Hello,

We build automatic coil winding machines and need a small air-operated wire gripper. It holds the end of the enamelled copper wire between one coil and the next. We expect to use 400 a year, on new machines and as spares, and would like to pay no more than €220 each.

The wire is 0.02 to 1 mm thick. The gripper must hold it against a pull of 0.5 kg, and keep holding when an emergency stop dumps the air. The jaws should open at least 3.5 mm, up to 120 times a minute, and run ten million cycles between overhauls. Enamel sometimes sticks, so we want 20 N to spare for pulling the jaws apart. They must also survive a 50 N knock in the plane in which they open.

Our machine holds the gripper in a split collar, 33 mm bore and 18 mm wide. Filtered air at 0.4 to 0.8 MPa, normally 0.5, comes from behind on one switched line with an M5 fitting. A second switched line, in 3 x 2.1 mm polyurethane tube, reaches the front. Use it to clear wire scraps from the open jaws. There is no electric supply at the head.

The head moves fast, so please stay below 220 g and 110 mm overall. The jaws must reach at least 45 mm ahead of the body, and the front 35 mm must pass through a 14 mm gap between coils.

Operators thread the wire by hand with the air off. They need at least 2.5 mm of opening for no more than 25 N, and the hand control must stand a careless 50 N.

Regards,
Head of machine design

---

### What the wire and the air line ask for

A 0.5 kg pull is 5 N. The wire is held between two faces, so at a friction of 0.2 they must press with 5 / (2 × 0.2) = 12.5 N. Oily enamel calls for several times that. The hardest case for opening is 0.4 MPa, with the jaws fully back and 20 N still to spare.

### Spring to grip, air to let go

| Choice | Option | Result |
|---|---|---|
| Closing | Air closes, spring opens | Drops the wire when air is dumped |
| | **Spring closes, air opens** | Holds without air, needs one line |
| Jaw | Pivoted, 45 mm ahead and 15 mm behind its pivot | 42 N at the tip needs 126 N behind; a wedge recovers force but adds stroke and rubbing faces |
| | **Sliding, in line with the piston** | No gearing, slim finger |
| Jaw faces | Square to the axis | Fixed jaw closes off the front |
| | 20° to the axis | 3.5 mm opening needs 10.2 mm of stroke |
| | **45° to the axis** | Open to the front; 6 mm × sin 45° = 4.2 mm |
| Bore | 20 mm | 83 N at 0.4 MPa, less than the open spring |
| | **25 mm** | 154 N at 0.4 MPa |

The spring has 1.9 mm wire, 19 mm outside diameter and four active coils, which gives 6.6 N/mm. Compressed from 30 to 20.5 mm it pushes with 63 N; open, at 14.5 mm, with 103 N. Solid length is 6 × 1.9 = 11.4 mm, so 3.1 mm remains.

I allow 21 N of seal drag. That leaves 42 N when closing. The slant multiplies it by 1.4, and friction at the jaw and in the greased guide takes most of the gain back. About 43 N reaches the wire, which holds 2 × 0.2 × 43 = 17 N.

The air acts on the 25 mm bore less the 10 mm rod and a 6 mm air passage, 384 mm². At 0.4 MPa, 154 − 103 − 21 = 30 N is left at full opening.

### Getting air past the spring

The fitting is at the rear, but the air must act ahead of the piston. A side port at the front would compete with the collar for the barrel's length. Instead, a hollow stem on the rear plug runs through the spring chamber into the piston, and a cross hole lets the air out ahead of it. A 0.6 mm throttle in the stem slows both strokes, so there are no bumpers.

A small hole near the barrel's rear lets the spring chamber breathe. About 21 mm of plain barrel lies ahead of it, enough for the 18 mm collar.

The piston runs on a PTFE guide ring and its rod in a bronze bush. Its metal lands stay 0.2 mm clear of the bore.

### A finger 12.5 mm thick

The nose is one bar, 8 mm thick, carrying the fixed jaw at its tip. The slide runs along it between a 2 mm cover and a 2.5 mm base plate. A button on the rod sits in a T-slot of the slide, with 0.2 mm of end play, so the guide sets the jaw's line and not the rod.

The fixed finger is 1.7 mm thick at its root. With no friction the spring presses it with 63 × 1.41 = 89 N, at most 10.5 mm out. Over a 7.6 mm wide section that bends it to about 260 MPa. Snapping shut from the hand lever is far worse, so the finger is hardened past its root.

The slide's face is a quarter of a degree off the finger's. The tips meet first and the finger flexes until the faces lie together, which suits the finest wire.

When shut, the slide stops on the fixed jaw and the piston still has 0.5 mm of room. The piston's end stop therefore takes nothing from the grip.

### Opening by hand, and clearing scraps

A side lever turns on a 2 mm pin through the nose. Its upper tab pushes a pin on the slide. Pulled out to its stop at 41°, it moves the slide 4.1 mm. The effort is about 111 N × 7 mm / 42 mm = 19 N at the tail. At rest it stands 0.4 mm clear of the slide's pin, so it takes nothing from the grip. A small magnet keeps it home while air holds the jaw open.

The second air line pushes onto a barb in the nose's side. Drilled holes and a groove under the slide lead the jet along the finger. The tube passes through a 6 mm slot in the lever and needs a free outward bow.

### Pieces and processes for 400 a year

The price rules out dedicated tooling: a casting die at an assumed €10,000 would put €25 on each of the first 400. So most pieces are cut from bar.

| Piece | Material | Process |
|---|---|---|
| Barrel | Aluminium 6061-T6, nickel plated | Turned |
| Cap | Aluminium 6061-T6, nickel plated | Turned, milled, keyway broached |
| Rear plug | Brass C360, nickel plated | Turned, drilled |
| Piston with rod | Stainless steel 303 | Turned, milled |
| Rod bush | Phosphor bronze | Turned |
| Coupling, barb | 42CrMo4, nickel plated | Turned; coupling flats milled |
| Nose, slide | Tool steel O1, nickel plated | Milled, hardened, ground |
| Cover | 42CrMo4, nickel plated | Milled from pre-hardened bar |
| Base plate | 42CrMo4, nickel plated | Laser cut, ground |
| Lever | 42CrMo4, blackened | Milled, hardened |
| Spring | Spring steel | Coiled, ends ground |

The mass limit settles the barrel: in steel its 12 cm³ would add about 62 g and take the gripper to some 247 g.

Screws, dowels, O-rings, guide ring and magnet are bought. There are no cables.

### Building it from the finger back

The barb is brazed in before the nose is hardened, at the finger only since the filler melts near 650 °C, and plated. Dowels, magnet, base plate, slide and cover follow. The coupling drops sideways into the slide, then the cap hooks onto the nose behind the coupling's collar and takes two M3 screws. Lever and pivot pin come next, then the barrel with six M2.5 screws. The piston goes in from the rear and screws onto the coupling, followed by spring and plug.

To change the slide, remove plug and piston, take off the barrel, take out the two M3 screws, swing the lever out a little, unhook the finger and take off its cover.

### Check against the brief

- **0.5 kg pull:** met, about 17 N by calculation.
- **Hold without air:** met, by the spring.
- **Wire from 0.02 to 1 mm:** to be tested at the fine end.
- **Opening 3.5 mm:** met, 4.1 mm between the flat faces; end play leaves the slide 5.8 of the piston's 6 mm.
- **20 N to spare:** met, 30 N at 0.4 MPa.
- **120 cycles a minute:** to be tested. I estimate 40 ms to open and 90 ms to shut, out of 500 ms.
- **Ten million cycles:** to be tested. The spring works between 465 and 760 MPa.
- **50 N knock:** met; about 165 MPa in the nose at its first M3 hole and, with the grip added, about 410 MPa at the hardened finger's root. O1 yields at about 350 MPa soft and above 1000 MPa hardened.
- **Collar, M5 fitting, 3 x 2.1 tube:** met. The collar must leave the breather hole open.
- **Clearing scraps:** to be tested.
- **110 mm and 220 g:** met, 99 mm and an estimated 185 g.
- **45 mm reach, 14 mm gap:** met, 51.6 mm, and 12.5 mm thick over the front 35 mm.
- **Hand opening:** met, 4.1 × sin 45° = 2.9 mm against 2.5 mm, for about 20 N. The 25 N allowed gives 150 N at the slide's pin, which leaves 39 N for friction.
- **50 N on the lever:** not assured. The strips beside its slot see about 550 MPa if they share the pull, but only the lower tab meets the stop, so the lower strip may see up to twice that. 42CrMo4 may yield there, so before release the strips must be thickened or both tabs given a stop.
- **€220:** not costed; all pieces and the assembly must be priced before release. Bar stock, bought pins and the absence of dedicated tooling serve it.

Three more weak spots stay open. A lever let go from its stop snaps the jaw shut, with an estimated 1150 MPa at the finger's root, still to be tested. Its fatigue life must be worked out first, and the root thickened if that falls short. The lever's tabs leave only 1.05 mm of wall beside the pivot hole, to be checked for cracks after hardening. And the pivot pin and dowels are held by their press fit alone, so their holes must be gauged after plating.

design.py (build123d, millimetres) builds the pieces and their assembly, and ends with product, the parts list, where each made piece names the folder of its shop programs. Its other words: bodies: what moves as one, the first standing still; joins: how the copies of a body hold; joints: a tree, each at 0 in the pose drawn; after: joints that move first; holds_by: the pair that keeps a setting, or hand, or load; flexible: thin and springy; stops: copies that meet at the end of a range; springs: their two ends; order: each copy with the way it comes from, and how far; show: about six seconds of the product at work; stands: false if it is held, hung or bolted down; mounted: what a wall, door or bench holds; part_of: the larger machine; in_place: wound, tied or threaded where it sits; yearly: how many are made in a year; spec: the ratings, loads, sizes and flows of such a product; drives: what moves each axis; tools: tool points with their payload; tolerances: datums, sizes and fits that matter, by piece.

FILE: design.py
"""Pneumatic wire gripper of a coil winder.

A spring pushes the slide against the slanted finger of the nose and holds the wire. Air pulls the slide back.
The side lever opens it by hand for threading, and a jet from the barb blows wire ends out of the open jaw.
"""
from math import cos, pi, radians, sin, tan

from build123d import *


# ---- Cylinder. Lengths run from the barrel's rear face.
BODY_D = 33
BARREL_L = 29
AXIS_HEIGHT = BODY_D / 2
EDGE = 0.3                                  # edge breaks and lead-ins
RIM_EDGE = 0.5
TURNED_LINES = 0.25
VENT_D, VENT_AT = 1.5, 7
STROKE = 6
OVERTRAVEL = 0.5                            # left to the piston when the jaw is shut
BORE_D, BORE_END = 25, 22
RECESS_D, RECESS_END = 22.4, 24             # takes the piston's crown, inside the cap screws' holes
MOUTH_D, MOUTH_END = 25.6, 7.8              # centres the plug, and lets the piston's O-ring pass the vent untouched
BORE_LEAD = 0.8                             # eases the O-rings on at 20 degrees
PLUG_THREAD, PLUG_PITCH = 28, 0.75
PLUG_SEAT = 4.5
RELIEF_D, RELIEF_W = 28.2, 1.3
ROD_D = 10
BUSH_D, BUSH_L = 14, 4
BUSH_BORE = ROD_D + 0.03                    # closes to size as it is pressed in
SMALL_CORD, SMALL_GLAND, GLAND_W = 1.5, 1.25, 2   # rod and stem O-rings, squeezed by 15 and 17%
ROD_HOLE_D = 10.3
SPIGOT_D, SPIGOT_L = 15, 2
PLAY = 0.04                                 # taken off the rod
SLIP = 0.07                                 # taken off a pilot, with room for the nickel
PRESS = 0.02                                # a side, on the bush
GLAND_AT = RECESS_END + BUSH_L

# Rear plug: its hollow stem leads the air through the spring chamber into the piston
PLUG_L, PLUG_FLOOR = 6, 1.5
PORT_THREAD, PORT_PITCH, PORT_TAPPED, PORT_DRILLED = 5, 0.8, 5.4, 6.8   # M5 air port with a flat sealing face
PORT_BOSS_D, PORT_BOSS_L = 9, 7.5           # its end is the piston's rear stop
STEM_D, STEM_L, STEM_BORE = 5.7, 18.4, 1.5
STEM_RING, STEM_GLAND_AT = 3.5, 15.4        # the O-ring's bore; it is slipped over the tip into an open groove
STEM_TIP_D = 5.2
THROTTLE_D, THROTTLE_L = 0.6, 1.5           # meters the air both ways: 40 ms to open, 90 ms to shut, and under 1 mJ at either stop
SPANNER_D, SPANNER_DEPTH, SPANNER_CIRCLE = 2, 2, 23.2

# Piston, one piece with its rod; lengths from its rear face
PISTON_AT = PORT_BOSS_L + STROKE
PISTON_D, PISTON_L, ROD_END = 24.6, 7.9, 25.7   # the lands stay clear of the bore: the guide ring and the rod bush carry it
CROWN_D, CROWN_END = 22, RECESS_END - OVERTRAVEL - PISTON_AT
GUIDE_D, GUIDE_AT = 21.9, 0.9               # groove for an ISO 10766 guide ring
GUIDE_W, GUIDE_T, GUIDE_SPLIT = 2.5, 1.5, 1
PISTON_CORD, GROOVE_D, GROOVE_W, GROOVE_AT = 2, 21.6, 2.65, 4.35   # squeezed by 15%
SEAT_D, SEAT_DEPTH = 19.5, 8.5
HUB_FLATS, HUB_R = 9, 0.5                   # a hexagon for a 9 mm socket, which screws the piston onto the coupling
STEM_HOLE_D, STEM_HOLE_L, STEM_PILOT_D = 6, 11.6, 5.7
STEM_MOUTH_D, STEM_LEAD = 7, 1.4            # takes in the stem's O-ring at 20 degrees
FEED_D, FEED_AT = 1, 10.6
STUD_THREAD, STUD_PITCH, STUD_L, STUD_TAPPED, STUD_DRILLED = 5, 0.8, 6.5, 8.3, 9.6

# Closing spring, with closed and ground ends: 3.1 mm short of solid when open, at 465 to 760 MPa
SPRING_D, SPRING_WIRE, SPRING_COILS, SPRING_FREE = 19, 1.9, 4, 30
SPRING_FITTED = PISTON_AT + SEAT_DEPTH - PLUG_FLOOR

# Coupling; lengths from the rod's end. Its collar lies just ahead of the cap's flange, so the cap can be hooked on behind it.
COLLAR_D, COLLAR_L, COLLAR_R = 13, 2.6, 0.8
COLLAR_FLATS = 11                           # held by these while the piston is screwed on
NECK_D, NECK_L = 3.6, 3.7
BUTTON_D, BUTTON_L = 6.4, 2.5
STUD_RELIEF_D, STUD_RELIEF_W = 3.8, 1.3
COUPLING_AT = PISTON_AT + ROD_END

# Cap; lengths from its rear face
FLANGE_L, CAP_L = 10, 18.5
BOSS_W, BOSS_FROM, BOSS_EDGE = 15, 5, 0.8   # BOSS_FROM: its inner face, from the axis
BOLT_CIRCLE, BOLT_STEP = 28, 45
BOLT_ANGLES = [side * BOLT_STEP * k for side in (1, -1) for k in (1, 2, 3)]
POCKET_W, POCKET_FLOOR = 5, 6
SMALL_THREAD, SMALL_PITCH, SMALL_CLEAR = 2.5, 0.45, 2.9
CAP_SCREW_L, BOLT_TAPPED, BOLT_DRILLED = 10, 5.3, 6.1   # the screws enter 4
HOOK_SLOT_W, HOOK_SLOT_DEPTH = 11, 2
TANG_SEAT, KEYWAY_W = 12.5, 8.1             # the keyway's floor, from the axis, and its width
NOSE_THREAD, NOSE_PITCH, NOSE_CLEAR, NOSE_SCREW_L = 3, 0.5, 3.4, 8
NOSE_SCREWS_AT = (6, 14)
SPOT_D, SPOT_FLOOR = 6, 16.4                # the screws end 0.4 short of the slide

# ---- Finger. Its origin lies on the axis, level with the front of the cap's boss.
FINGER_AT = BARREL_L + CAP_L
NOSE_T, NOSE_NEAR, NOSE_FAR = 8, -15.5, -8
HOOK_T = 1.5
HOOK_FACE = HOOK_SLOT_DEPTH - CAP_L
NOSE_REAR = HOOK_FACE - HOOK_T
SHOULDER_GAP = 0.2
JAW_ANGLE, JAW_X = 45, 52.7                 # the gripping faces' slant, and where their line crosses the axis
FINGER_TIP_Y, FINGER_W, FINGER_TIP_R = -1.8, 1.4, 0.6
HEEL_X, HEEL_R = 39.8, 2
THROAT_Y, THROAT_ANGLE, THROAT_R = -10.2, 35, 1   # the relief at the root of the finger
HARD_FROM = 40.5                            # the finger is hardened from here on, behind its root
TAPER_FROM, TAPER_ANGLE = 42, 20            # the underside of both jaws rises to the tip
ROW_Y = (NOSE_NEAR + NOSE_FAR) / 2
COVER_SCREWS_X, DOWELS_X = (6, 30), (12, 24)
PIN_D, PIN_SUNK = 2, 0.5
PIN_OVER = 0.005                            # ISO 8734 pins are m6
LONG_PIN, SHORT_PIN = 12, 6
PIN_SEAT_D = PIN_D - 0.015                  # reamed outside the hardened finger and kept free of nickel; dowels and pivot are pressed in
PIN_SEAT_BAND = [-0.002, 0.015]             # gauged, so that the smallest pin is still tight in the largest hole
COVER_DOWEL_D = PIN_D + 0.03                # places the cover's lip within 0.01
BASE_DOWEL_D = PIN_D + 0.07                 # slips over a dowel, with room for the nickel
PIVOT = (38.1, -11.6)                       # amid the lever's tabs, so that 1 mm of wall stands round the hole for the quench
MAGNET_D, MAGNET_T, MAGNET_X = 4, 1.5, 13   # keeps the lever shut while air holds the jaw open
MAGNET_HOLE_D, MAGNET_SUNK = 4.1, 1.65      # it lies below the nose's side, where the lever cannot strike it

# Slide
SLIDE_W, SLIDE_GAP = 5, 0.03                # its running play
SLIDE_T = NOSE_T - 2 * SLIDE_GAP
SLIDE_NEAR, SLIDE_FAR = NOSE_FAR + SLIDE_GAP, NOSE_FAR + SLIDE_W - SLIDE_GAP
SLIDE_REAR = COUPLING_AT + COLLAR_L - FINGER_AT
FORK_L, FORK_Y, FORK_SLOT = NECK_L - 0.2, 1.7, NECK_D + 0.4
NOTCH_W, NOTCH_Y, NOTCH_R = 3.3, -4.4, 0.5
HEAD_X, HEAD_Y, HEAD_R = 41.2, 0, 1.4
TIP_X, TIP_R = 51.4, 0.5
FACE_ANGLE, FIRST_TOUCH_Y = JAW_ANGLE - 0.25, -2.2   # its face meets the finger tip first, and lies flat under the spring
BEVEL_W, BEVEL_ANGLE = 1.6, 15
SLIDE_PIN_D = 1.5                           # it stands 1.5 d from the slide's far side
SLIDE_PIN = (36.9, -5.3)                    # 0.4 clear of the lever when shut, so the whole spring reaches the wire
PIN_HOLE_D, PIN_HOLE_DEPTH = 1.55, 3.9      # the pin is bonded in after hardening

# Cover and base plate
COVER_FROM, COVER_TO, COVER_T, COVER_R = 2, 33.5, 2, 0.4
LIP_IN, LIP_T, LIP_H = NOSE_FAR + SLIDE_W + SLIDE_GAP, 2, NOSE_T - 0.2   # the lip's depth
PIN_SLOT_W, PIN_SLOT_END = 3.4, 28.5
BASE_T = 2.5
SINK_D, FLAT_HEAD_D, FLAT_HEAD_H = 5.5, 4.7, 1.5   # ISO 7046 M2.5
COVER_SCREW_L, BASE_SCREW_L = 5, 6          # their tips stay 1.5 apart in the nose

# Lever, about its pivot
LEVER_H, LEVER_T, LEVER_IN = 12, 2, -4.8
LEVER_GAP = NOSE_T + 0.2                    # between the upper tab and a lower one
LEVER_FRONT, LOWER_FRONT, LOWER_KNEE = 2.2, 0.8, -0.5   # the lower arm ends short of the upper one
TAB_REAR, TAB_KNEE, TAB_END, TAB_ANGLE, TAB_R = -2.1, 1, 7.9, 22, 0.6
TAIL_FROM, TAIL_ANGLE, TAIL_BOTTOM, TAIL_R = -28.8, 43, -13.2, 2.8
TAIL_UNDER, TAIL_BLEND = -28.3, 5
LEVER_SLOT_W, LEVER_SLOT_END = 6, -21.3
FLARE_FROM, FLARE_TO, FLARE_R = -1.3, 0.3, 3
PAD_W, PAD_R = 6, 1                         # a pad on its inner face rests on the nose, over the magnet
PAD_X, PAD_FACE = MAGNET_X - PIVOT[0], NOSE_NEAR - PIVOT[1]
PIVOT_HOLE_D, PIVOT_LEAD = PIN_D + 0.1, 0.2   # still runs free after hardening
LEVER_SWING, THREADING_SWING = 41, 30

# Barb and air jet; lengths along the barb from where its axis meets the nose's side
BARB_X, BARB_ANGLE, BARB_OUT = 33, 45, 6
# For 3 x 2.1 polyurethane tube, led outward in a bow: the lever's slot bends it to R15 when threading and R8 at the stop; it bears R6
BARB_D, BARB_TIP_D, BARB_RIDGE_D, BARB_CONE = 2.4, 2, 3, 2.6
BARB_BORE, BARB_EDGE = 1.2, 0.15
BARB_SEAT_D, BARB_SEAT = 2.5, 3.2           # the socket that it is brazed into
FILLET_L, FILLET_W, FILLET_H, FILLET_END_D = 6.2, 5.2, 2.2, 2.9   # the braze round its foot
JET_D, JET_KNEE = 1, 3.9
RISER_X, RISER_L = 35.4, 4.9                # a cross hole behind the pivot leads the air to the guide face
DUCT_W, DUCT_DEPTH, DUCT_END = 1.5, 0.8, 41.5   # a groove under the slide blows it along the finger, clear of the root

DRILL_POINT = 0.3                           # height of a drill's point over its diameter


def step(point, length, angle):
    """The point that lies so far from another, at that angle."""
    return (point[0] + length * cos(radians(angle)), point[1] + length * sin(radians(angle)))


def on_jaw(y):
    """The point of the finger's gripping face at y."""
    return (JAW_X + y / tan(radians(JAW_ANGLE)), y)


def on_face(y):
    """The point of the slide's gripping face at y."""
    return (on_jaw(FIRST_TOUCH_Y)[0] + (y - FIRST_TOUCH_Y) / tan(radians(FACE_ANGLE)), y)


def outline(corners, plane=Plane.XY):
    """A sketch through corners (x, y), or (x, y, radius) where rounded."""
    with BuildSketch(plane) as sketch:
        with BuildLine():
            Polyline([corner[:2] for corner in corners], close=True)
        make_face()
        for x, y, radius in (corner for corner in corners if len(corner) == 3):
            fillet(sketch.vertices().sort_by_distance((x, y, 0))[0], radius)
    return sketch.sketch


def blind_hole(d, depth, thread=None, tapped=0):
    """Half section of a drilled hole that runs down from z = 0, with its thread at the major diameter."""
    mouth = [(thread / 2, 0), (thread / 2, -tapped), (d / 2, -tapped)] if thread else [(d / 2, 0)]
    return [(0, 0), *mouth, (d / 2, -depth), (0, -depth - DRILL_POINT * d)]


def bore_tool(half_section):
    """The room of a stepped hole about z, to be subtracted."""
    with BuildPart() as tool:
        revolve(outline(half_section, Plane.XZ), Axis.Z)
    return tool.part


BOLTS = [step((0, 0), BOLT_CIRCLE / 2, angle) for angle in BOLT_ANGLES]
HUB_PLAN = [(*step((0, 0), HUB_FLATS / 2 / cos(radians(30)), -60 * k), HUB_R) for k in range(6)]
BARB_ENTRY = (BARB_X, NOSE_NEAR)
BARB_WAY = (*step((0, 0), -1, BARB_ANGLE), 0)
FINGER_TIP = on_jaw(FINGER_TIP_Y)
THROAT = on_jaw(THROAT_Y)
NOSE_PLAN = [(NOSE_REAR, NOSE_NEAR), (HEEL_X, NOSE_NEAR, HEEL_R), (*step(FINGER_TIP, FINGER_W, JAW_ANGLE - 90), FINGER_TIP_R),
             (*FINGER_TIP, FINGER_TIP_R), (*THROAT, THROAT_R),
             (THROAT[0] - (NOSE_FAR - THROAT_Y) / tan(radians(THROAT_ANGLE)), NOSE_FAR), (NOSE_REAR, NOSE_FAR)]
SLIDE_PLAN = [(SLIDE_REAR, SLIDE_NEAR), (*on_face(SLIDE_NEAR), TIP_R), (TIP_X, (TIP_X - on_face(0)[0]) * tan(radians(FACE_ANGLE)), TIP_R),
              (TIP_X, HEAD_Y, TIP_R), (HEAD_X, HEAD_Y), (HEAD_X, SLIDE_FAR, HEAD_R),
              (SLIDE_REAR + FORK_L, SLIDE_FAR), (SLIDE_REAR + FORK_L, FORK_Y), (SLIDE_REAR, FORK_Y)]
TAPER_RUN = JAW_X - TAPER_FROM
TAPER_SIDE = [(TAPER_FROM, -NOSE_T / 2), (JAW_X, -NOSE_T / 2), (JAW_X, -NOSE_T / 2 + TAPER_RUN * tan(radians(TAPER_ANGLE)))]
COVER_PLAN = [(COVER_FROM, NOSE_NEAR, COVER_R), (COVER_TO, NOSE_NEAR, COVER_R), (COVER_TO, LIP_IN + LIP_T, COVER_R), (COVER_FROM, LIP_IN + LIP_T, COVER_R)]
TAB_PLAN = [(TAB_REAR, LEVER_IN), (LEVER_FRONT, LEVER_IN), (LEVER_FRONT, TAB_END, TAB_R),
            (TAB_REAR + (TAB_END - TAB_KNEE) * tan(radians(TAB_ANGLE)), TAB_END, TAB_R), (TAB_REAR, TAB_KNEE, 2 * TAB_R)]
TAIL_SLOPE = tan(radians(TAIL_ANGLE))
LEVER_SIDE = [(LEVER_FRONT, LEVER_H / 2), (TAIL_FROM, LEVER_H / 2), (TAIL_FROM - (LEVER_H / 2 - TAIL_BOTTOM) / TAIL_SLOPE, TAIL_BOTTOM, TAIL_R),
              (TAIL_UNDER - (-LEVER_H / 2 - TAIL_BOTTOM) / TAIL_SLOPE, TAIL_BOTTOM, TAIL_BLEND), (TAIL_UNDER, -LEVER_H / 2, TAIL_BLEND), (LEVER_FRONT, -LEVER_H / 2)]
LEVER_FLARE = [(FLARE_FROM, LEVER_SLOT_W / 2), (FLARE_TO, LEVER_GAP / 2, FLARE_R), (2 * LEVER_FRONT, LEVER_GAP / 2)]
TAB_LEAD = [(TAB_END, LEVER_GAP / 2 + EDGE), (TAB_END - EDGE - LEVER_GAP / 2, 0), (TAB_END, -LEVER_GAP / 2 - EDGE)]
LOWER_END = [(LEVER_FRONT, LOWER_KNEE), (LOWER_FRONT, LEVER_IN - LEVER_T), (LEVER_FRONT, LEVER_IN - LEVER_T)]
PAD_PLAN = [(PAD_X + u * PAD_W / 2, v * PAD_W / 2, PAD_R) for u, v in ((-1, -1), (-1, 1), (1, 1), (1, -1))]
LEVER_MOUTH = [*LEVER_FLARE, *[(x, -z, *r) for x, z, *r in reversed(LEVER_FLARE)]]


def make_barrel():
    r, front, gland = BODY_D / 2, BARREL_L + SPIGOT_L, ROD_D / 2 + SMALL_GLAND
    spigot = (SPIGOT_D - SLIP) / 2
    outside = [(r - RIM_EDGE, 0), (r, RIM_EDGE), (r, BARREL_L - EDGE), (r - EDGE, BARREL_L),
               (spigot, BARREL_L), (spigot, front - EDGE), (spigot - EDGE, front)]
    rod_way = [(ROD_HOLE_D / 2, front), (ROD_HOLE_D / 2, GLAND_AT + GLAND_W), (gland, GLAND_AT + GLAND_W), (gland, GLAND_AT),
               (BUSH_D / 2, GLAND_AT), (BUSH_D / 2, RECESS_END + EDGE), (BUSH_D / 2 + EDGE, RECESS_END)]
    bore = [(RECESS_D / 2, RECESS_END), (RECESS_D / 2, BORE_END), (BORE_D / 2, BORE_END),
            (BORE_D / 2, MOUTH_END + BORE_LEAD), (MOUTH_D / 2, MOUTH_END),
            (MOUTH_D / 2, PLUG_SEAT + EDGE), (MOUTH_D / 2 + EDGE, PLUG_SEAT)]   # the chamfer clears the radius at the plug's shoulder
    thread = [(RELIEF_D / 2, PLUG_SEAT), (RELIEF_D / 2, PLUG_SEAT - RELIEF_W), (PLUG_THREAD / 2, PLUG_SEAT - RELIEF_W), (PLUG_THREAD / 2, 0)]
    bolt_hole = bore_tool(blind_hole(SMALL_THREAD - SMALL_PITCH, BOLT_DRILLED, SMALL_THREAD, BOLT_TAPPED))
    with BuildPart() as barrel:
        revolve(outline(outside + rod_way + bore + thread, Plane.XZ), Axis.Z)
        with Locations([(x, y, BARREL_L) for x, y in BOLTS]):
            add(bolt_hole, mode=Mode.SUBTRACT)
        with BuildSketch(Plane.YZ):
            with Locations((0, VENT_AT)):
                Circle(VENT_D / 2)
        extrude(amount=r, mode=Mode.SUBTRACT)
    return barrel.part


def make_rear_plug():
    r, pilot, stem, tip = PLUG_THREAD / 2, (MOUTH_D - SLIP) / 2, STEM_D / 2, STEM_TIP_D / 2
    groove, groove_end = STEM_HOLE_D / 2 - SMALL_GLAND, STEM_GLAND_AT + GLAND_W
    section = [(THROTTLE_D / 2, 0), (r - RIM_EDGE, 0), (r, RIM_EDGE), (r, PLUG_SEAT - RIM_EDGE), (r - RIM_EDGE, PLUG_SEAT),
               (pilot, PLUG_SEAT), (pilot, PLUG_L - EDGE), (pilot - EDGE, PLUG_L), (SEAT_D / 2, PLUG_L), (SEAT_D / 2, PLUG_FLOOR),
               (PORT_BOSS_D / 2, PLUG_FLOOR), (PORT_BOSS_D / 2, PORT_BOSS_L), (stem, PORT_BOSS_L),
               (stem, STEM_GLAND_AT), (groove, STEM_GLAND_AT), (groove, groove_end), (tip, groove_end),
               (tip, STEM_L - RIM_EDGE), (tip - RIM_EDGE, STEM_L), (THROTTLE_D / 2, STEM_L)]
    port = bore_tool(blind_hole(PORT_THREAD - PORT_PITCH, PORT_DRILLED, PORT_THREAD, PORT_TAPPED))
    air_way = bore_tool(blind_hole(STEM_BORE, STEM_L - THROTTLE_L))
    spanner_hole = bore_tool(blind_hole(SPANNER_D, SPANNER_DEPTH))
    with BuildPart() as plug:
        revolve(outline(section, Plane.XZ), Axis.Z)
        with Locations(Rot(180, 0, 0)):
            add(port, mode=Mode.SUBTRACT)
            add(air_way, mode=Mode.SUBTRACT)
            with PolarLocations(SPANNER_CIRCLE / 2, 2):
                add(spanner_hole, mode=Mode.SUBTRACT)
    return plug.part


def make_piston():
    r, crown, rod, hole, pilot = PISTON_D / 2, CROWN_D / 2, (ROD_D - PLAY) / 2, STEM_HOLE_D / 2, STEM_PILOT_D / 2
    grooves = [point for d, at in ((GUIDE_D, GUIDE_AT), (GROOVE_D, GROOVE_AT))
               for point in ((r, at), (d / 2, at), (d / 2, at + GROOVE_W), (r, at + GROOVE_W))]
    outside = [(r - EDGE, 0), (r, EDGE), *grooves, (r, PISTON_L - EDGE), (r - EDGE, PISTON_L),
               (crown, PISTON_L), (crown, CROWN_END - EDGE), (crown - EDGE, CROWN_END),
               (rod, CROWN_END), (rod, ROD_END - BORE_LEAD), (rod - EDGE, ROD_END), (0, ROD_END)]
    air_way = [(0, STEM_HOLE_L + DRILL_POINT * STEM_PILOT_D), (pilot, STEM_HOLE_L), (hole, STEM_HOLE_L), (hole, STEM_LEAD), (STEM_MOUTH_D / 2, 0)]
    stud_hole = bore_tool(blind_hole(STUD_THREAD - STUD_PITCH, STUD_DRILLED, STUD_THREAD, STUD_TAPPED))
    with BuildPart() as piston:
        revolve(outline(outside + air_way, Plane.XZ), Axis.Z)
        with BuildSketch():
            Circle(SEAT_D / 2)
            add(outline(HUB_PLAN), mode=Mode.SUBTRACT)
        extrude(amount=SEAT_DEPTH, mode=Mode.SUBTRACT)
        with Locations((0, 0, ROD_END)):
            add(stud_hole, mode=Mode.SUBTRACT)
        with Locations((0, 0, FEED_AT)):
            Cylinder(FEED_D / 2, 2 * ROD_D, rotation=(0, 90, 0), mode=Mode.SUBTRACT)
    return piston.part


def make_coupling():
    stud, collar, button, neck_end = STUD_THREAD / 2, COLLAR_D / 2, BUTTON_D / 2, COLLAR_L + NECK_L
    section = [(0, -STUD_L), (stud - RIM_EDGE, -STUD_L), (stud, RIM_EDGE - STUD_L), (stud, -STUD_RELIEF_W),
               (STUD_RELIEF_D / 2, -STUD_RELIEF_W), (STUD_RELIEF_D / 2, 0), (collar, 0), (collar, COLLAR_L, COLLAR_R),
               (NECK_D / 2, COLLAR_L), (NECK_D / 2, neck_end), (button, neck_end),
               (button, neck_end + BUTTON_L - EDGE), (button - EDGE, neck_end + BUTTON_L), (0, neck_end + BUTTON_L)]
    with BuildPart() as coupling:
        revolve(outline(section, Plane.XZ), Axis.Z)
        with BuildSketch():
            Rectangle(2 * COLLAR_D, COLLAR_D)
            Rectangle(COLLAR_FLATS, COLLAR_D, mode=Mode.SUBTRACT)
        extrude(amount=COLLAR_L, mode=Mode.SUBTRACT)
    return coupling.part


def make_cap():
    """Its boss lies toward +x. The nose's tang sits in the keyway and hooks into the slot of the rear face."""
    r, bore = BODY_D / 2, SPIGOT_D / 2
    section = [(bore + EDGE, 0), (r - EDGE, 0), (r, EDGE), (r, CAP_L - BOSS_EDGE), (r - BOSS_EDGE, CAP_L), (bore, CAP_L), (bore, EDGE)]
    rim_edge = [(r - RIM_EDGE, FLANGE_L), (r, FLANGE_L), (r, FLANGE_L - RIM_EDGE)]
    with BuildPart() as cap:
        revolve(outline(section, Plane.XZ), Axis.Z)
        with BuildSketch(Plane.XY.offset(FLANGE_L)):
            Circle(BODY_D)
            with Locations((BOSS_FROM, 0)):
                Rectangle(r, BOSS_W, align=(Align.MIN, Align.CENTER), mode=Mode.SUBTRACT)
        extrude(amount=CAP_L, mode=Mode.SUBTRACT)
        revolve(outline(rim_edge, Plane.XZ.rotated((0, 0, BOLT_STEP))), Axis.Z, 360 - 2 * BOLT_STEP, mode=Mode.SUBTRACT)
        with BuildSketch(Plane.XY.offset(POCKET_FLOOR)):
            for bolt, angle in zip(BOLTS, BOLT_ANGLES):
                with Locations(step(bolt, POCKET_W / 2, angle)):
                    SlotCenterToCenter(POCKET_W, POCKET_W, rotation=angle)
        extrude(amount=CAP_L, mode=Mode.SUBTRACT)
        with Locations([(x, y, POCKET_FLOOR) for x, y in BOLTS]):
            Hole(SMALL_CLEAR / 2, POCKET_FLOOR)
        with BuildSketch():
            Rectangle(TANG_SEAT, KEYWAY_W, align=(Align.MIN, Align.CENTER))
        extrude(amount=CAP_L, mode=Mode.SUBTRACT)
        with BuildSketch():
            Rectangle(BODY_D, HOOK_SLOT_W, align=(Align.MIN, Align.CENTER))
        extrude(amount=HOOK_SLOT_DEPTH, mode=Mode.SUBTRACT)
        with Locations(Plane.YZ.offset(r)):
            with Locations([(0, at) for at in NOSE_SCREWS_AT]):
                CounterBoreHole(NOSE_CLEAR / 2, SPOT_D / 2, r - SPOT_FLOOR, r - bore)
    return cap.part


def make_nose():
    """The fixed jaw, and the frame of the whole finger."""
    barb_hole = bore_tool([(0, BARB_OUT), (BARB_SEAT_D / 2, BARB_OUT), (BARB_SEAT_D / 2, -BARB_SEAT), (JET_D / 2, -BARB_SEAT),
                           (JET_D / 2, -JET_KNEE), (0, -JET_KNEE - DRILL_POINT * JET_D)])
    riser = bore_tool(blind_hole(JET_D, RISER_L))
    with BuildPart() as nose:
        extrude(outline(NOSE_PLAN), NOSE_T / 2, both=True)
        top = nose.faces().sort_by(Axis.Z)[-1]
        chamfer(top.edges(), EDGE)
        chamfer(nose.faces().sort_by(Axis.X)[0].edges().sort_by(Axis.Z)[0], EDGE)
        extrude(outline(TAPER_SIDE, Plane.XZ), BODY_D, both=True, mode=Mode.SUBTRACT)
        with Locations((HOOK_FACE, -TANG_SEAT)):
            Box(SHOULDER_GAP - HOOK_FACE, NOSE_T, 2 * NOSE_T, align=(Align.MIN, Align.MAX, Align.CENTER), mode=Mode.SUBTRACT)
        with Locations([(at - CAP_L, ROW_Y) for at in NOSE_SCREWS_AT]):
            Cylinder(NOSE_THREAD / 2, 2 * NOSE_T, rotation=(90, 0, 0), mode=Mode.SUBTRACT)
        with Locations([(x, ROW_Y) for x in COVER_SCREWS_X]):
            Hole(SMALL_THREAD / 2)
        with Locations(*[(x, ROW_Y, NOSE_T / 2) for x in DOWELS_X], (*PIVOT, NOSE_T / 2)):
            CounterSinkHole(PIN_SEAT_D / 2, PIN_D / 2 + EDGE, counter_sink_angle=90)
        with BuildSketch(Plane.XZ.offset(-NOSE_NEAR)):
            with Locations((MAGNET_X, 0)):
                Circle(MAGNET_HOLE_D / 2)
        extrude(amount=-MAGNET_SUNK, mode=Mode.SUBTRACT)
        with Locations(Plane((*BARB_ENTRY, 0), z_dir=BARB_WAY)):
            add(barb_hole, mode=Mode.SUBTRACT)
        with Locations(Plane((RISER_X, NOSE_FAR, 0), z_dir=(0, 1, 0))):
            add(riser, mode=Mode.SUBTRACT)
        with BuildSketch(Plane.XZ.offset(-NOSE_FAR)):
            SlotCenterPoint(((RISER_X + DUCT_END) / 2, 0), (DUCT_END, 0), DUCT_W)
        extrude(amount=DUCT_DEPTH, mode=Mode.SUBTRACT)
    return nose.part


def make_slide():
    """The moving jaw. Its fork takes the coupling's neck, and the notch ahead of the fork takes the button."""
    notch_x, top = SLIDE_REAR + FORK_L, SLIDE_T / 2
    notch = [(notch_x, FORK_Y), (notch_x, NOTCH_Y, NOTCH_R), (notch_x + NOTCH_W, NOTCH_Y, NOTCH_R), (notch_x + NOTCH_W, FORK_Y)]
    across_jaw = Plane((JAW_X, 0, top), x_dir=(*step((0, 0), 1, JAW_ANGLE + 90), 0), z_dir=(*step((0, 0), 1, JAW_ANGLE), 0))
    drop = BEVEL_W * tan(radians(BEVEL_ANGLE))
    bevel = [(BEVEL_W, 0), (-BEVEL_W, 0), (-BEVEL_W, -2 * drop)]
    pin_hole = bore_tool(blind_hole(PIN_HOLE_D, PIN_HOLE_DEPTH))
    with BuildPart() as slide:
        extrude(outline(SLIDE_PLAN), top, both=True)
        extrude(outline(notch), NOSE_T, both=True, mode=Mode.SUBTRACT)
        with BuildSketch(Plane.YZ.offset(SLIDE_REAR)):
            with Locations((FORK_SLOT / 2, 0)):
                SlotCenterToCenter(FORK_SLOT, FORK_SLOT)
        extrude(amount=FORK_L, mode=Mode.SUBTRACT)
        chamfer(slide.edges().filter_by(Axis.X).group_by(Axis.Y)[-1].sort_by(Axis.Z)[1:3], EDGE)
        extrude(outline(TAPER_SIDE, Plane.XZ), BODY_D, both=True, mode=Mode.SUBTRACT)
        extrude(outline(bevel, across_jaw), BODY_D, both=True, mode=Mode.SUBTRACT)
        with Locations((*SLIDE_PIN, top)):
            add(pin_hole, mode=Mode.SUBTRACT)
    return slide.part


def make_cover():
    """z = 0 is the face that lies on the nose. The lip guides the slide's far side; the slot clears its pin."""
    with BuildPart() as cover:
        extrude(outline(COVER_PLAN, Plane.XY.offset(-LIP_H)), LIP_H + COVER_T)
        with Locations((0, LIP_IN)):
            Box(4 * COVER_TO, BODY_D, LIP_H, align=(Align.CENTER, Align.MAX, Align.MAX), mode=Mode.SUBTRACT)
        chamfer(cover.faces().sort_by(Axis.Z)[0].edges().sort_by(Axis.Y)[0], EDGE)
        with BuildSketch():
            with Locations((COVER_TO, LIP_IN - PIN_SLOT_W / 2)):
                SlotOverall(2 * (COVER_TO - PIN_SLOT_END), PIN_SLOT_W)
        extrude(amount=COVER_T, mode=Mode.SUBTRACT)
        with Locations([(x, ROW_Y, COVER_T) for x in COVER_SCREWS_X]):
            CounterSinkHole(SMALL_CLEAR / 2, SINK_D / 2, counter_sink_angle=90)
        with Locations([(x, ROW_Y, COVER_T) for x in DOWELS_X]):
            CounterSinkHole(COVER_DOWEL_D / 2, (COVER_DOWEL_D + EDGE) / 2, counter_sink_angle=90)
    return cover.part


def make_base_plate():
    """Carries the slide from below; z = 0 is the face that lies on the nose"""
    with BuildPart() as plate:
        extrude(outline(COVER_PLAN, Plane.XY.offset(-BASE_T)), BASE_T)
        with Locations([Location((x, ROW_Y, -BASE_T), (180, 0, 0)) for x in COVER_SCREWS_X]):
            CounterSinkHole(SMALL_CLEAR / 2, SINK_D / 2, counter_sink_angle=90)
        with Locations([(x, ROW_Y) for x in DOWELS_X]):
            Hole(BASE_DOWEL_D / 2)
    return plate.part


def make_lever():
    """Two tabs straddle the nose; the upper one's slanted edge pushes the slide's pin. The long slot clears the barb and its tube."""
    inner_face = Plane.XZ.offset(-LEVER_IN)
    with BuildPart() as lever:
        extrude(outline(LEVER_SIDE, inner_face), LEVER_T, dir=(0, -1, 0))
        with BuildSketch(inner_face):
            SlotOverall(-2 * LEVER_SLOT_END, LEVER_SLOT_W)
        extrude(amount=LEVER_T, mode=Mode.SUBTRACT)
        extrude(outline(LEVER_MOUTH, inner_face), LEVER_T, dir=(0, -1, 0), mode=Mode.SUBTRACT)
        chamfer(lever.faces().sort_by(Axis.Y)[0].edges(), EDGE)
        extrude(outline(PAD_PLAN, inner_face), PAD_FACE - LEVER_IN, dir=(0, 1, 0))
        extrude(outline(TAB_PLAN), LEVER_H / 2, both=True)
        with Locations((0, LEVER_IN)):
            Box(LEVER_H, BODY_D, LEVER_GAP, align=(Align.CENTER, Align.MIN, Align.CENTER), mode=Mode.SUBTRACT)
        extrude(outline(LOWER_END), LEVER_H, dir=(0, 0, -1), mode=Mode.SUBTRACT)
        extrude(outline(TAB_LEAD, Plane.YZ), LEVER_H, both=True, mode=Mode.SUBTRACT)
        with Locations((0, 0, LEVER_H / 2)):
            CounterSinkHole(PIVOT_HOLE_D / 2, PIVOT_HOLE_D / 2 + PIVOT_LEAD, counter_sink_angle=90)
    return lever.part


def make_barb():
    """z = 0 is the end that bottoms in the nose."""
    r, bore, tip = BARB_D / 2, BARB_BORE / 2, BARB_SEAT + BARB_OUT
    section = [(bore, 0), (r - BARB_EDGE, 0), (r, BARB_EDGE), (r, tip - BARB_CONE), (BARB_RIDGE_D / 2, tip - BARB_CONE), (BARB_TIP_D / 2, tip), (bore, tip)]
    with BuildPart() as barb:
        revolve(outline(section, Plane.XZ), Axis.Z)
    return barb.part


def make_braze_fillet():
    """The filler as it has run round the barb. Its origin is where the barb's axis meets the nose's side."""
    across_barb = Plane((0, 0, 0), x_dir=(*step((0, 0), 1, BARB_ANGLE - 90), 0), z_dir=BARB_WAY)
    with BuildPart() as braze:
        with BuildSketch(Plane.XZ):
            Ellipse(FILLET_L / 2, FILLET_W / 2)
        with BuildSketch(across_barb.offset(FILLET_H)):
            Circle(FILLET_END_D / 2)
        loft()
        with Locations(across_barb):
            Cylinder(BARB_D / 2, 2 * BARB_OUT, mode=Mode.SUBTRACT)
    return braze.part


def make_spring():
    with BuildPart() as spring:
        with BuildSketch():
            Circle(SPRING_D / 2)
            Circle(SPRING_D / 2 - SPRING_WIRE, mode=Mode.SUBTRACT)
        extrude(amount=SPRING_FITTED)
    return spring.part


def make_rod_bush():
    with BuildPart() as bush:
        with BuildSketch():
            Circle((BUSH_D + 2 * PRESS) / 2)
            Circle(BUSH_BORE / 2, mode=Mode.SUBTRACT)
        extrude(amount=BUSH_L)
        chamfer(bush.edges().filter_by(GeomType.CIRCLE), EDGE)
    return bush.part


# ---- Bought parts
def make_o_ring(bore, cord):
    with BuildPart() as ring:
        Torus((bore + cord) / 2, cord / 2)
    return ring.part


def make_guide_ring():
    with BuildPart() as ring:
        with BuildSketch():
            Circle(GUIDE_D / 2 + GUIDE_T)
            Circle(GUIDE_D / 2, mode=Mode.SUBTRACT)
            Rectangle(GUIDE_SPLIT, BORE_D, align=(Align.CENTER, Align.MIN), mode=Mode.SUBTRACT)
        extrude(amount=GUIDE_W / 2, both=True)
    return ring.part


def make_magnet():
    with BuildPart() as magnet:
        Cylinder(MAGNET_D / 2, MAGNET_T, align=(Align.CENTER, Align.CENTER, Align.MIN))
    return magnet.part


def make_pin(d, length):
    with BuildPart() as pin:
        Cylinder((d + PIN_OVER) / 2, length, align=(Align.CENTER, Align.CENTER, Align.MIN))
        chamfer(pin.edges().filter_by(GeomType.CIRCLE), d / 10)
    return pin.part


def make_socket_screw(d, length, head_d, key):
    tip = d / 8
    section = [(0, -length), (d / 2 - tip, -length), (d / 2, tip - length), (d / 2, 0), (head_d / 2, 0), (head_d / 2, d, d / 10), (0, d)]
    with BuildPart() as screw:
        revolve(outline(section, Plane.XZ), Axis.Z)
        with BuildSketch(Plane.XY.offset(d)):
            RegularPolygon(key / 2, 6, major_radius=False)
        extrude(amount=-0.55 * d, mode=Mode.SUBTRACT)
    return screw.part


def make_flat_screw(length):
    r, head = SMALL_THREAD / 2, FLAT_HEAD_D / 2
    cross_d, cross_w, cross_depth = 2.9, 0.7, 1.4   # recess H1
    section = [(0, -length), (r - EDGE, -length), (r, EDGE - length), (r, -FLAT_HEAD_H), (head, head - r - FLAT_HEAD_H), (head, 0), (0, 0)]
    wing = [(-cross_d / 2, 0), (-cross_w, -cross_depth), (cross_w, -cross_depth), (cross_d / 2, 0)]
    with BuildPart() as screw:
        revolve(outline(section, Plane.XZ), Axis.Z)
        for plane in (Plane.XZ, Plane.YZ):
            extrude(outline(wing, plane), cross_w / 2, both=True, mode=Mode.SUBTRACT)
    return screw.part


def on_axis(x):
    """Places a round piece: its z along the cylinder, its x toward the lever's side."""
    return Location(Plane((x, 0, AXIS_HEIGHT), x_dir=(0, -1, 0), z_dir=(1, 0, 0)))


def in_finger(x, y, z=0):
    """A point of the finger in the product's frame."""
    return (FINGER_AT + x, y, AXIS_HEIGHT + z)

if __name__ == "__main__":
    cap_screw = make_socket_screw(SMALL_THREAD, CAP_SCREW_L, 4.5, 2)
    nose_screw = make_socket_screw(NOSE_THREAD, NOSE_SCREW_L, 5.5, 2.5)
    cover_screw, base_screw, long_pin = make_flat_screw(COVER_SCREW_L), make_flat_screw(BASE_SCREW_L), make_pin(PIN_D, LONG_PIN)
    top, bottom = NOSE_T / 2 + COVER_T, -NOSE_T / 2 - BASE_T
    assembly = Compound(children=[
        on_axis(0) * make_barrel(),  # Barrel-1
        on_axis(0) * make_rear_plug(),  # Rear plug-1
        on_axis(RECESS_END) * make_rod_bush(),  # Rod bush-1
        on_axis(GLAND_AT + GLAND_W / 2) * make_o_ring(ROD_D, SMALL_CORD),  # Rod seal-1
        on_axis(PISTON_AT) * make_piston(),  # Piston-1
        on_axis(PISTON_AT + GROOVE_AT + GROOVE_W / 2) * make_o_ring(BORE_D - 2 * PISTON_CORD, PISTON_CORD),  # Piston seal-1
        on_axis(PISTON_AT + GUIDE_AT + GROOVE_W / 2) * make_guide_ring(),  # Guide ring-1
        on_axis(STEM_GLAND_AT + GLAND_W / 2) * make_o_ring(STEM_RING, SMALL_CORD),  # Stem seal-1
        on_axis(PLUG_FLOOR) * make_spring(),  # Spring-1
        on_axis(COUPLING_AT) * make_coupling(),  # Coupling-1
        on_axis(BARREL_L) * make_cap(),  # Cap-1
        *[on_axis(BARREL_L + POCKET_FLOOR) * Location(bolt) * cap_screw for bolt in BOLTS],  # Cap screw
        Location(in_finger(0, 0)) * make_nose(),  # Nose-1
        *[Location((BARREL_L + at, -SPOT_FLOOR, AXIS_HEIGHT), (90, 0, 0)) * nose_screw for at in NOSE_SCREWS_AT],  # Nose screw
        Location(in_finger(0, 0)) * make_slide(),  # Slide-1
        Location(in_finger(*SLIDE_PIN, top - SHORT_PIN)) * make_pin(SLIDE_PIN_D, SHORT_PIN),  # Slide pin-1
        Location(in_finger(0, 0, NOSE_T / 2)) * make_cover(),  # Cover-1
        Location(in_finger(0, 0, -NOSE_T / 2)) * make_base_plate(),  # Base plate-1
        *[Location(in_finger(x, ROW_Y, top - PIN_SUNK - LONG_PIN)) * long_pin for x in DOWELS_X],  # Dowel
        *[Location(in_finger(x, ROW_Y, top), (0, 0, 45)) * cover_screw for x in COVER_SCREWS_X],  # Cover screw
        *[Location(in_finger(x, ROW_Y, bottom), (180, 0, 45)) * base_screw for x in COVER_SCREWS_X],  # Base screw
        Location(in_finger(MAGNET_X, NOSE_NEAR + MAGNET_SUNK), (90, 0, 0)) * make_magnet(),  # Lever magnet-1
        Location(in_finger(*PIVOT)) * make_lever(),  # Lever-1
        Location(in_finger(*PIVOT, -LONG_PIN / 2)) * long_pin,  # Pivot pin-1
        Location(Plane(in_finger(*step(BARB_ENTRY, BARB_SEAT, BARB_ANGLE)), z_dir=BARB_WAY)) * make_barb(),  # Barb-1
        Location(in_finger(*BARB_ENTRY)) * make_braze_fillet(),  # Braze fillet-1
    ])

# ---- Air: 0.4 to 0.8 MPa from the winder's three-port valve, through the rear port, the stem's throttle and the piston's
# feed holes to the chamber ahead of the piston. A second valve feeds the barb. There are no electric parts.
# When a stop dumps the air, the spring shuts the jaw and the wire stays held.
NOMINAL_MPA, HIGHEST_MPA = 0.5, 0.8
PISTON_AREA = pi / 4 * (BORE_D ** 2 - ROD_D ** 2 - STEM_HOLE_D ** 2)                             # 384 mm2
SPRING_RATE = 81500 * SPRING_WIRE ** 4 / (8 * (SPRING_D - SPRING_WIRE) ** 3 * SPRING_COILS)      # 6.6 N/mm
SHUT_FORCE = SPRING_RATE * (SPRING_FREE - SPRING_FITTED)                                         # 63 N
OPEN_FORCE = SHUT_FORCE + SPRING_RATE * STROKE                                                   # 103 N; the jaws stand 4.1 mm apart
SEAL_DRAG = 21                                                                                   # N, the three greased O-rings
# The slanted faces press the wire with about 43 N, which holds a pull of about 17 N.
RATED_PULL, PEAK_PULL = (int(mpa * PISTON_AREA - SEAL_DRAG) for mpa in (NOMINAL_MPA, HIGHEST_MPA))

FRONT, BACK, UP, DOWN, NEAR, FAR = [1, 0, 0], [-1, 0, 0], [0, 0, 1], [0, 0, -1], [0, -1, 0], [0, 1, 0]
UNHOOK = -NOSE_NEAR - TANG_SEAT + SHOULDER_GAP


def pushed_back(swing):
    """How far the lever's cam edge moves the slide at that swing."""
    x, y = SLIDE_PIN[0] - PIVOT[0], SLIDE_PIN[1] - PIVOT[1]
    edge = TAB_KNEE * sin(radians(TAB_ANGLE)) - TAB_REAR * cos(radians(TAB_ANGLE))
    lean = radians(swing - TAB_ANGLE)
    return round(x + (edge + SLIDE_PIN_D / 2 + y * sin(lean)) / cos(lean), 2)


def thread(male, d, pitch, start, end):
    return {"male": male, "d": d, "pitch": pitch, "from": [0, 0, start], "to": [0, 0, end]}


product = {
    "name": "Pneumatic wire gripper",
    "yearly": 400,
    "part_of": "coil winding machine",
    "stands": False,
    "mounted": ["Barrel-1"],    # in the winder's split collar, which leaves the vent open
    "pieces": {
        "Barrel": {"folder": "barrel", "material": "aluminium 6061-T6", "finish": "nickel",
                   "threads": [thread(False, PLUG_THREAD, PLUG_PITCH, 0, PLUG_SEAT - RELIEF_W)]},
        "Rear plug": {"folder": "rear_plug", "material": "brass C360", "finish": "nickel",
                      "threads": [thread(True, PLUG_THREAD, PLUG_PITCH, 0, PLUG_SEAT), thread(False, PORT_THREAD, PORT_PITCH, 0, PORT_TAPPED)]},
        "Piston": {"folder": "piston", "material": "stainless steel 303", "finish": "stainless steel",
                   "threads": [thread(False, STUD_THREAD, STUD_PITCH, ROD_END, ROD_END - STUD_TAPPED)]},
        "Coupling": {"folder": "coupling", "material": "alloy steel 42CrMo4", "finish": "nickel",
                     "threads": [thread(True, STUD_THREAD, STUD_PITCH, -STUD_RELIEF_W, -STUD_L)]},
        "Spring": {"folder": "spring", "material": "spring steel", "finish": "blackened steel"},
        "Cap": {"folder": "cap", "material": "aluminium 6061-T6", "finish": "nickel"},
        "Nose": {"folder": "nose", "material": "tool steel O1", "finish": "nickel"},
        "Slide": {"folder": "slide", "material": "tool steel O1", "finish": "nickel"},
        "Cover": {"folder": "cover", "material": "alloy steel 42CrMo4", "finish": "nickel"},
        "Base plate": {"folder": "base_plate", "material": "alloy steel 42CrMo4", "finish": "nickel"},
        "Lever": {"folder": "lever", "material": "alloy steel 42CrMo4", "finish": "blackened steel"},
        "Barb": {"folder": "barb", "material": "alloy steel 42CrMo4", "finish": "nickel"},
        "Rod bush": {"folder": "rod_bush", "material": "phosphor bronze", "finish": "bronze"},
        "Piston seal": {"bought": "ORING 21x2", "material": "rubber NBR"},
        "Rod seal": {"bought": "ORING 10x1.5", "material": "rubber NBR"},
        "Stem seal": {"bought": "ORING 3.5x1.5", "material": "rubber NBR"},
        "Guide ring": {"bought": "split PTFE piston guide ring ISO 10766 25 x 21.9 x 2.5", "material": "PTFE", "finish": "brown plastic", "grams": 0.6, "flexible": True},
        "Braze fillet": {"bought": "silver brazing filler ISO 17672 Ag 156", "material": "silver brazing alloy", "finish": "nickel", "grams": 0.1},
        "Cap screw": {"bought": "ISO4762 M2.5x10", "finish": "blackened steel"},
        "Nose screw": {"bought": "ISO4762 M3x8", "finish": "blackened steel"},
        "Cover screw": {"bought": "countersunk cross-recess screw ISO 7046 M2.5 x 5", "material": "steel", "finish": "nickel", "grams": 0.3,
                        "threads": [thread(True, SMALL_THREAD, SMALL_PITCH, -FLAT_HEAD_H, -COVER_SCREW_L)]},
        "Base screw": {"bought": "countersunk cross-recess screw ISO 7046 M2.5 x 6", "material": "steel", "finish": "nickel", "grams": 0.3,
                       "threads": [thread(True, SMALL_THREAD, SMALL_PITCH, -FLAT_HEAD_H, -BASE_SCREW_L)]},
        "Dowel": {"bought": "hardened and ground dowel pin ISO 8734 2 x 12", "material": "bearing steel 100Cr6", "finish": "steel", "grams": 0.3},
        "Pivot pin": {"bought": "hardened and ground dowel pin ISO 8734 2 x 12", "material": "bearing steel 100Cr6", "finish": "steel", "grams": 0.3},
        "Slide pin": {"bought": "hardened and ground dowel pin ISO 8734 1.5 x 6", "material": "bearing steel 100Cr6", "finish": "steel", "grams": 0.08},
        "Lever magnet": {"bought": "MAGNET 4x1.5"},
    },
    "tolerances": {"Nose": {"features": [{"at": [x, y - PIN_SEAT_D / 2, NOSE_T / 4], "size": PIN_SEAT_BAND}
                                         for x, y in (*((x, ROW_Y) for x in DOWELS_X), PIVOT)]}},
    # The slide floats on the coupling, with 0.2 of end play, and the spring moves at one end only
    "bodies": {
        "frame": ["Barrel-1"],
        "jaw": ["Piston-1", "Piston seal-1", "Guide ring-1", "Coupling-1", "Slide-1", "Slide pin-1"],
        "lever": ["Lever-1"],
    },
    # The barb is silver brazed in a furnace before the nose is hardened and plated. The slide's pin and the magnet are bonded with retaining compound.
    # All screws, the coupling and the rear plug are set with medium thread locker, which is not listed as glue
    "joins": [["Rod bush-1", "Barrel-1", "press"], ["Dowel-1", "Nose-1", "press"], ["Dowel-2", "Nose-1", "press"], ["Pivot pin-1", "Nose-1", "press"],
              ["Barb-1", "Nose-1", "braze"], ["Braze fillet-1", "Nose-1", "braze"], ["Braze fillet-1", "Barb-1", "braze"],
              ["Slide pin-1", "Slide-1", "glue"], ["Lever magnet-1", "Nose-1", "glue"]],
    "joints": [
        {"name": "jaw", "type": "slide", "on": "frame", "moves": "jaw", "at": [COUPLING_AT, 0, AXIS_HEIGHT], "axis": BACK, "range": [0, STROKE]},
        # The jaw needn't open first: the lever itself drives the slide back, by 4.1 mm at its stop. The spring returns both,
        # and the magnet draws the lever home and holds it there
        {"name": "release", "type": "hinge", "on": "frame", "moves": "lever", "at": in_finger(*PIVOT), "axis": UP, "range": [0, LEVER_SWING],
         "after": {"jaw": STROKE}, "holds_by": "hand"},
    ],
    "stops": [{"joint": "jaw", "at": 0, "between": ["Slide-1", "Nose-1"]},
              {"joint": "jaw", "at": STROKE, "between": ["Piston-1", "Rear plug-1"]},
              {"joint": "release", "at": 0, "between": ["Lever-1", "Nose-1"]},
              {"joint": "release", "at": LEVER_SWING, "between": ["Lever-1", "Base plate-1"]}],
    "springs": [{"copy": "Spring-1", "from": ["frame", [PLUG_FLOOR, 0, AXIS_HEIGHT]], "to": ["jaw", [PISTON_AT + SEAT_DEPTH, 0, AXIS_HEIGHT]]}],
    # Single acting: the ratings are the air's pull, of which the spring takes up to 103 N; only the spring shuts the jaw
    "drives": [{"joint": "jaw", "by": ["Barrel-1", "Piston-1"], "speed": 100, "rated": RATED_PULL, "peak": PEAK_PULL}],
    "tools": [{"on": "Slide-1", "at": in_finger(*on_jaw(NOSE_FAR / 2), NOSE_T / 4), "payload_kg": 0.5}],
    # The finger is built first, so the slide is captive in its greased guide, with 0.09 of play, before it is coupled.
    # Dowels and pivot are pressed in dry, down to an anvil. From the coupling on, the far side is up, so it lies in the slide's fork.
    # The piston is screwed onto the coupling with 2 N m, by a socket on its hub, while the collar is held by its flats.
    "order": [
        {"group": "nose", "steps": [{"put": ["Nose-1"]},
                                    {"put": ["Barb-1"], "from": BARB_WAY, "travel": 10},
                                    {"put": ["Braze fillet-1"], "in_place": "poured"}]},
        {"put": ["@nose"]},
        {"put": ["Dowel-1", "Dowel-2"], "from": UP, "travel": 15},
        {"put": ["Lever magnet-1"], "from": NEAR, "travel": 10},
        {"put": ["Base plate-1"], "from": DOWN, "travel": 15},
        {"put": ["Base screw-1", "Base screw-2"], "from": DOWN, "travel": 10},
        {"group": "slide", "steps": [{"put": ["Slide-1"]}, {"put": ["Slide pin-1"], "from": UP, "travel": 10}]},
        {"put": ["@slide"], "from": FAR, "travel": 15},
        {"put": ["Cover-1"], "from": UP, "travel": 15},
        {"put": ["Cover screw-1", "Cover screw-2"], "from": UP, "travel": 10},
        {"put": ["Coupling-1"], "from": FAR, "travel": 15},
        {"put": ["Cap-1"], "path": [[0, -UNHOOK, 0], [-25, 0, 0]]},
        {"put": ["Nose screw-1", "Nose screw-2"], "from": NEAR, "travel": 15},
        {"put": ["Lever-1"], "from": NEAR, "travel": 25},
        {"put": ["Pivot pin-1"], "from": UP, "travel": 15},
        {"group": "barrel", "steps": [{"put": ["Barrel-1"]},
                                      {"put": ["Rod seal-1"], "from": BACK, "travel": 35},
                                      {"put": ["Rod bush-1"], "from": BACK, "travel": 35}]},
        {"put": ["@barrel"], "from": BACK, "travel": 15},
        {"put": [f"Cap screw-{k + 1}" for k in range(len(BOLTS))], "from": FRONT, "travel": 25},
        {"group": "piston", "steps": [{"put": ["Piston-1"]},
                                      {"put": ["Piston seal-1"], "from": FRONT, "travel": 25},
                                      {"put": ["Guide ring-1"], "from": BACK, "travel": 10}]},
        {"put": ["@piston"], "from": BACK, "travel": 45},
        {"put": ["Spring-1"], "from": BACK, "travel": 25},
        {"group": "plug", "steps": [{"put": ["Rear plug-1"]}, {"put": ["Stem seal-1"], "from": FRONT, "travel": 10}]},
        {"put": ["@plug"], "from": BACK, "travel": 25},
    ],
    "show": [{"move": {"release": THREADING_SWING, "jaw": pushed_back(THREADING_SWING)}, "seconds": 1.2}, {"move": {"release": 0, "jaw": 0}, "seconds": 1.2},
             {"move": {"jaw": STROKE}, "seconds": 0.6}, {"move": {"jaw": STROKE}, "seconds": 1.2}, {"move": {"jaw": 0}, "seconds": 0.6},
             {"move": {"jaw": STROKE}, "seconds": 0.5}, {"move": {"jaw": 0}, "seconds": 0.5}],
    "spec": {
        "grams": 185,
        "size": [99, None, BODY_D],
        "mates": [["Rear plug-1", "M5"]],
        "loads": [{"in": "Barrel-1", "bar": 10 * HIGHEST_MPA}, {"joint": "release", "newtons": 50},
                  {"on": "Nose-1", "newtons": 50, "way": [0, 1, 0], "at": in_finger(*on_jaw(NOSE_FAR / 2 - 1))}],
        # Beyond the spring and the seals, the air pulls the jaw off a stuck wire with 20 N or more
        "work": [{"drive": "jaw", "by": "fluid", "out": "jaw", "travel": STROKE, "newtons": 20, "rated": RATED_PULL}],
        "flows": [{"of": "air", "bar": 10 * HIGHEST_MPA, "in": [1, 0, AXIS_HEIGHT], "out": [RECESS_END - OVERTRAVEL / 2, 0, AXIS_HEIGHT + BUSH_D / 2 + 2],
                   "bore": THROTTLE_D},   # ends in the chamber
                  {"of": "air", "bar": 10 * NOMINAL_MPA, "in": in_finger(*step(BARB_ENTRY, 1 - BARB_OUT, BARB_ANGLE)),
                   "out": in_finger(DUCT_END - 2.5, NOSE_FAR - DUCT_DEPTH / 2), "bore": 0.8}],
    },
}
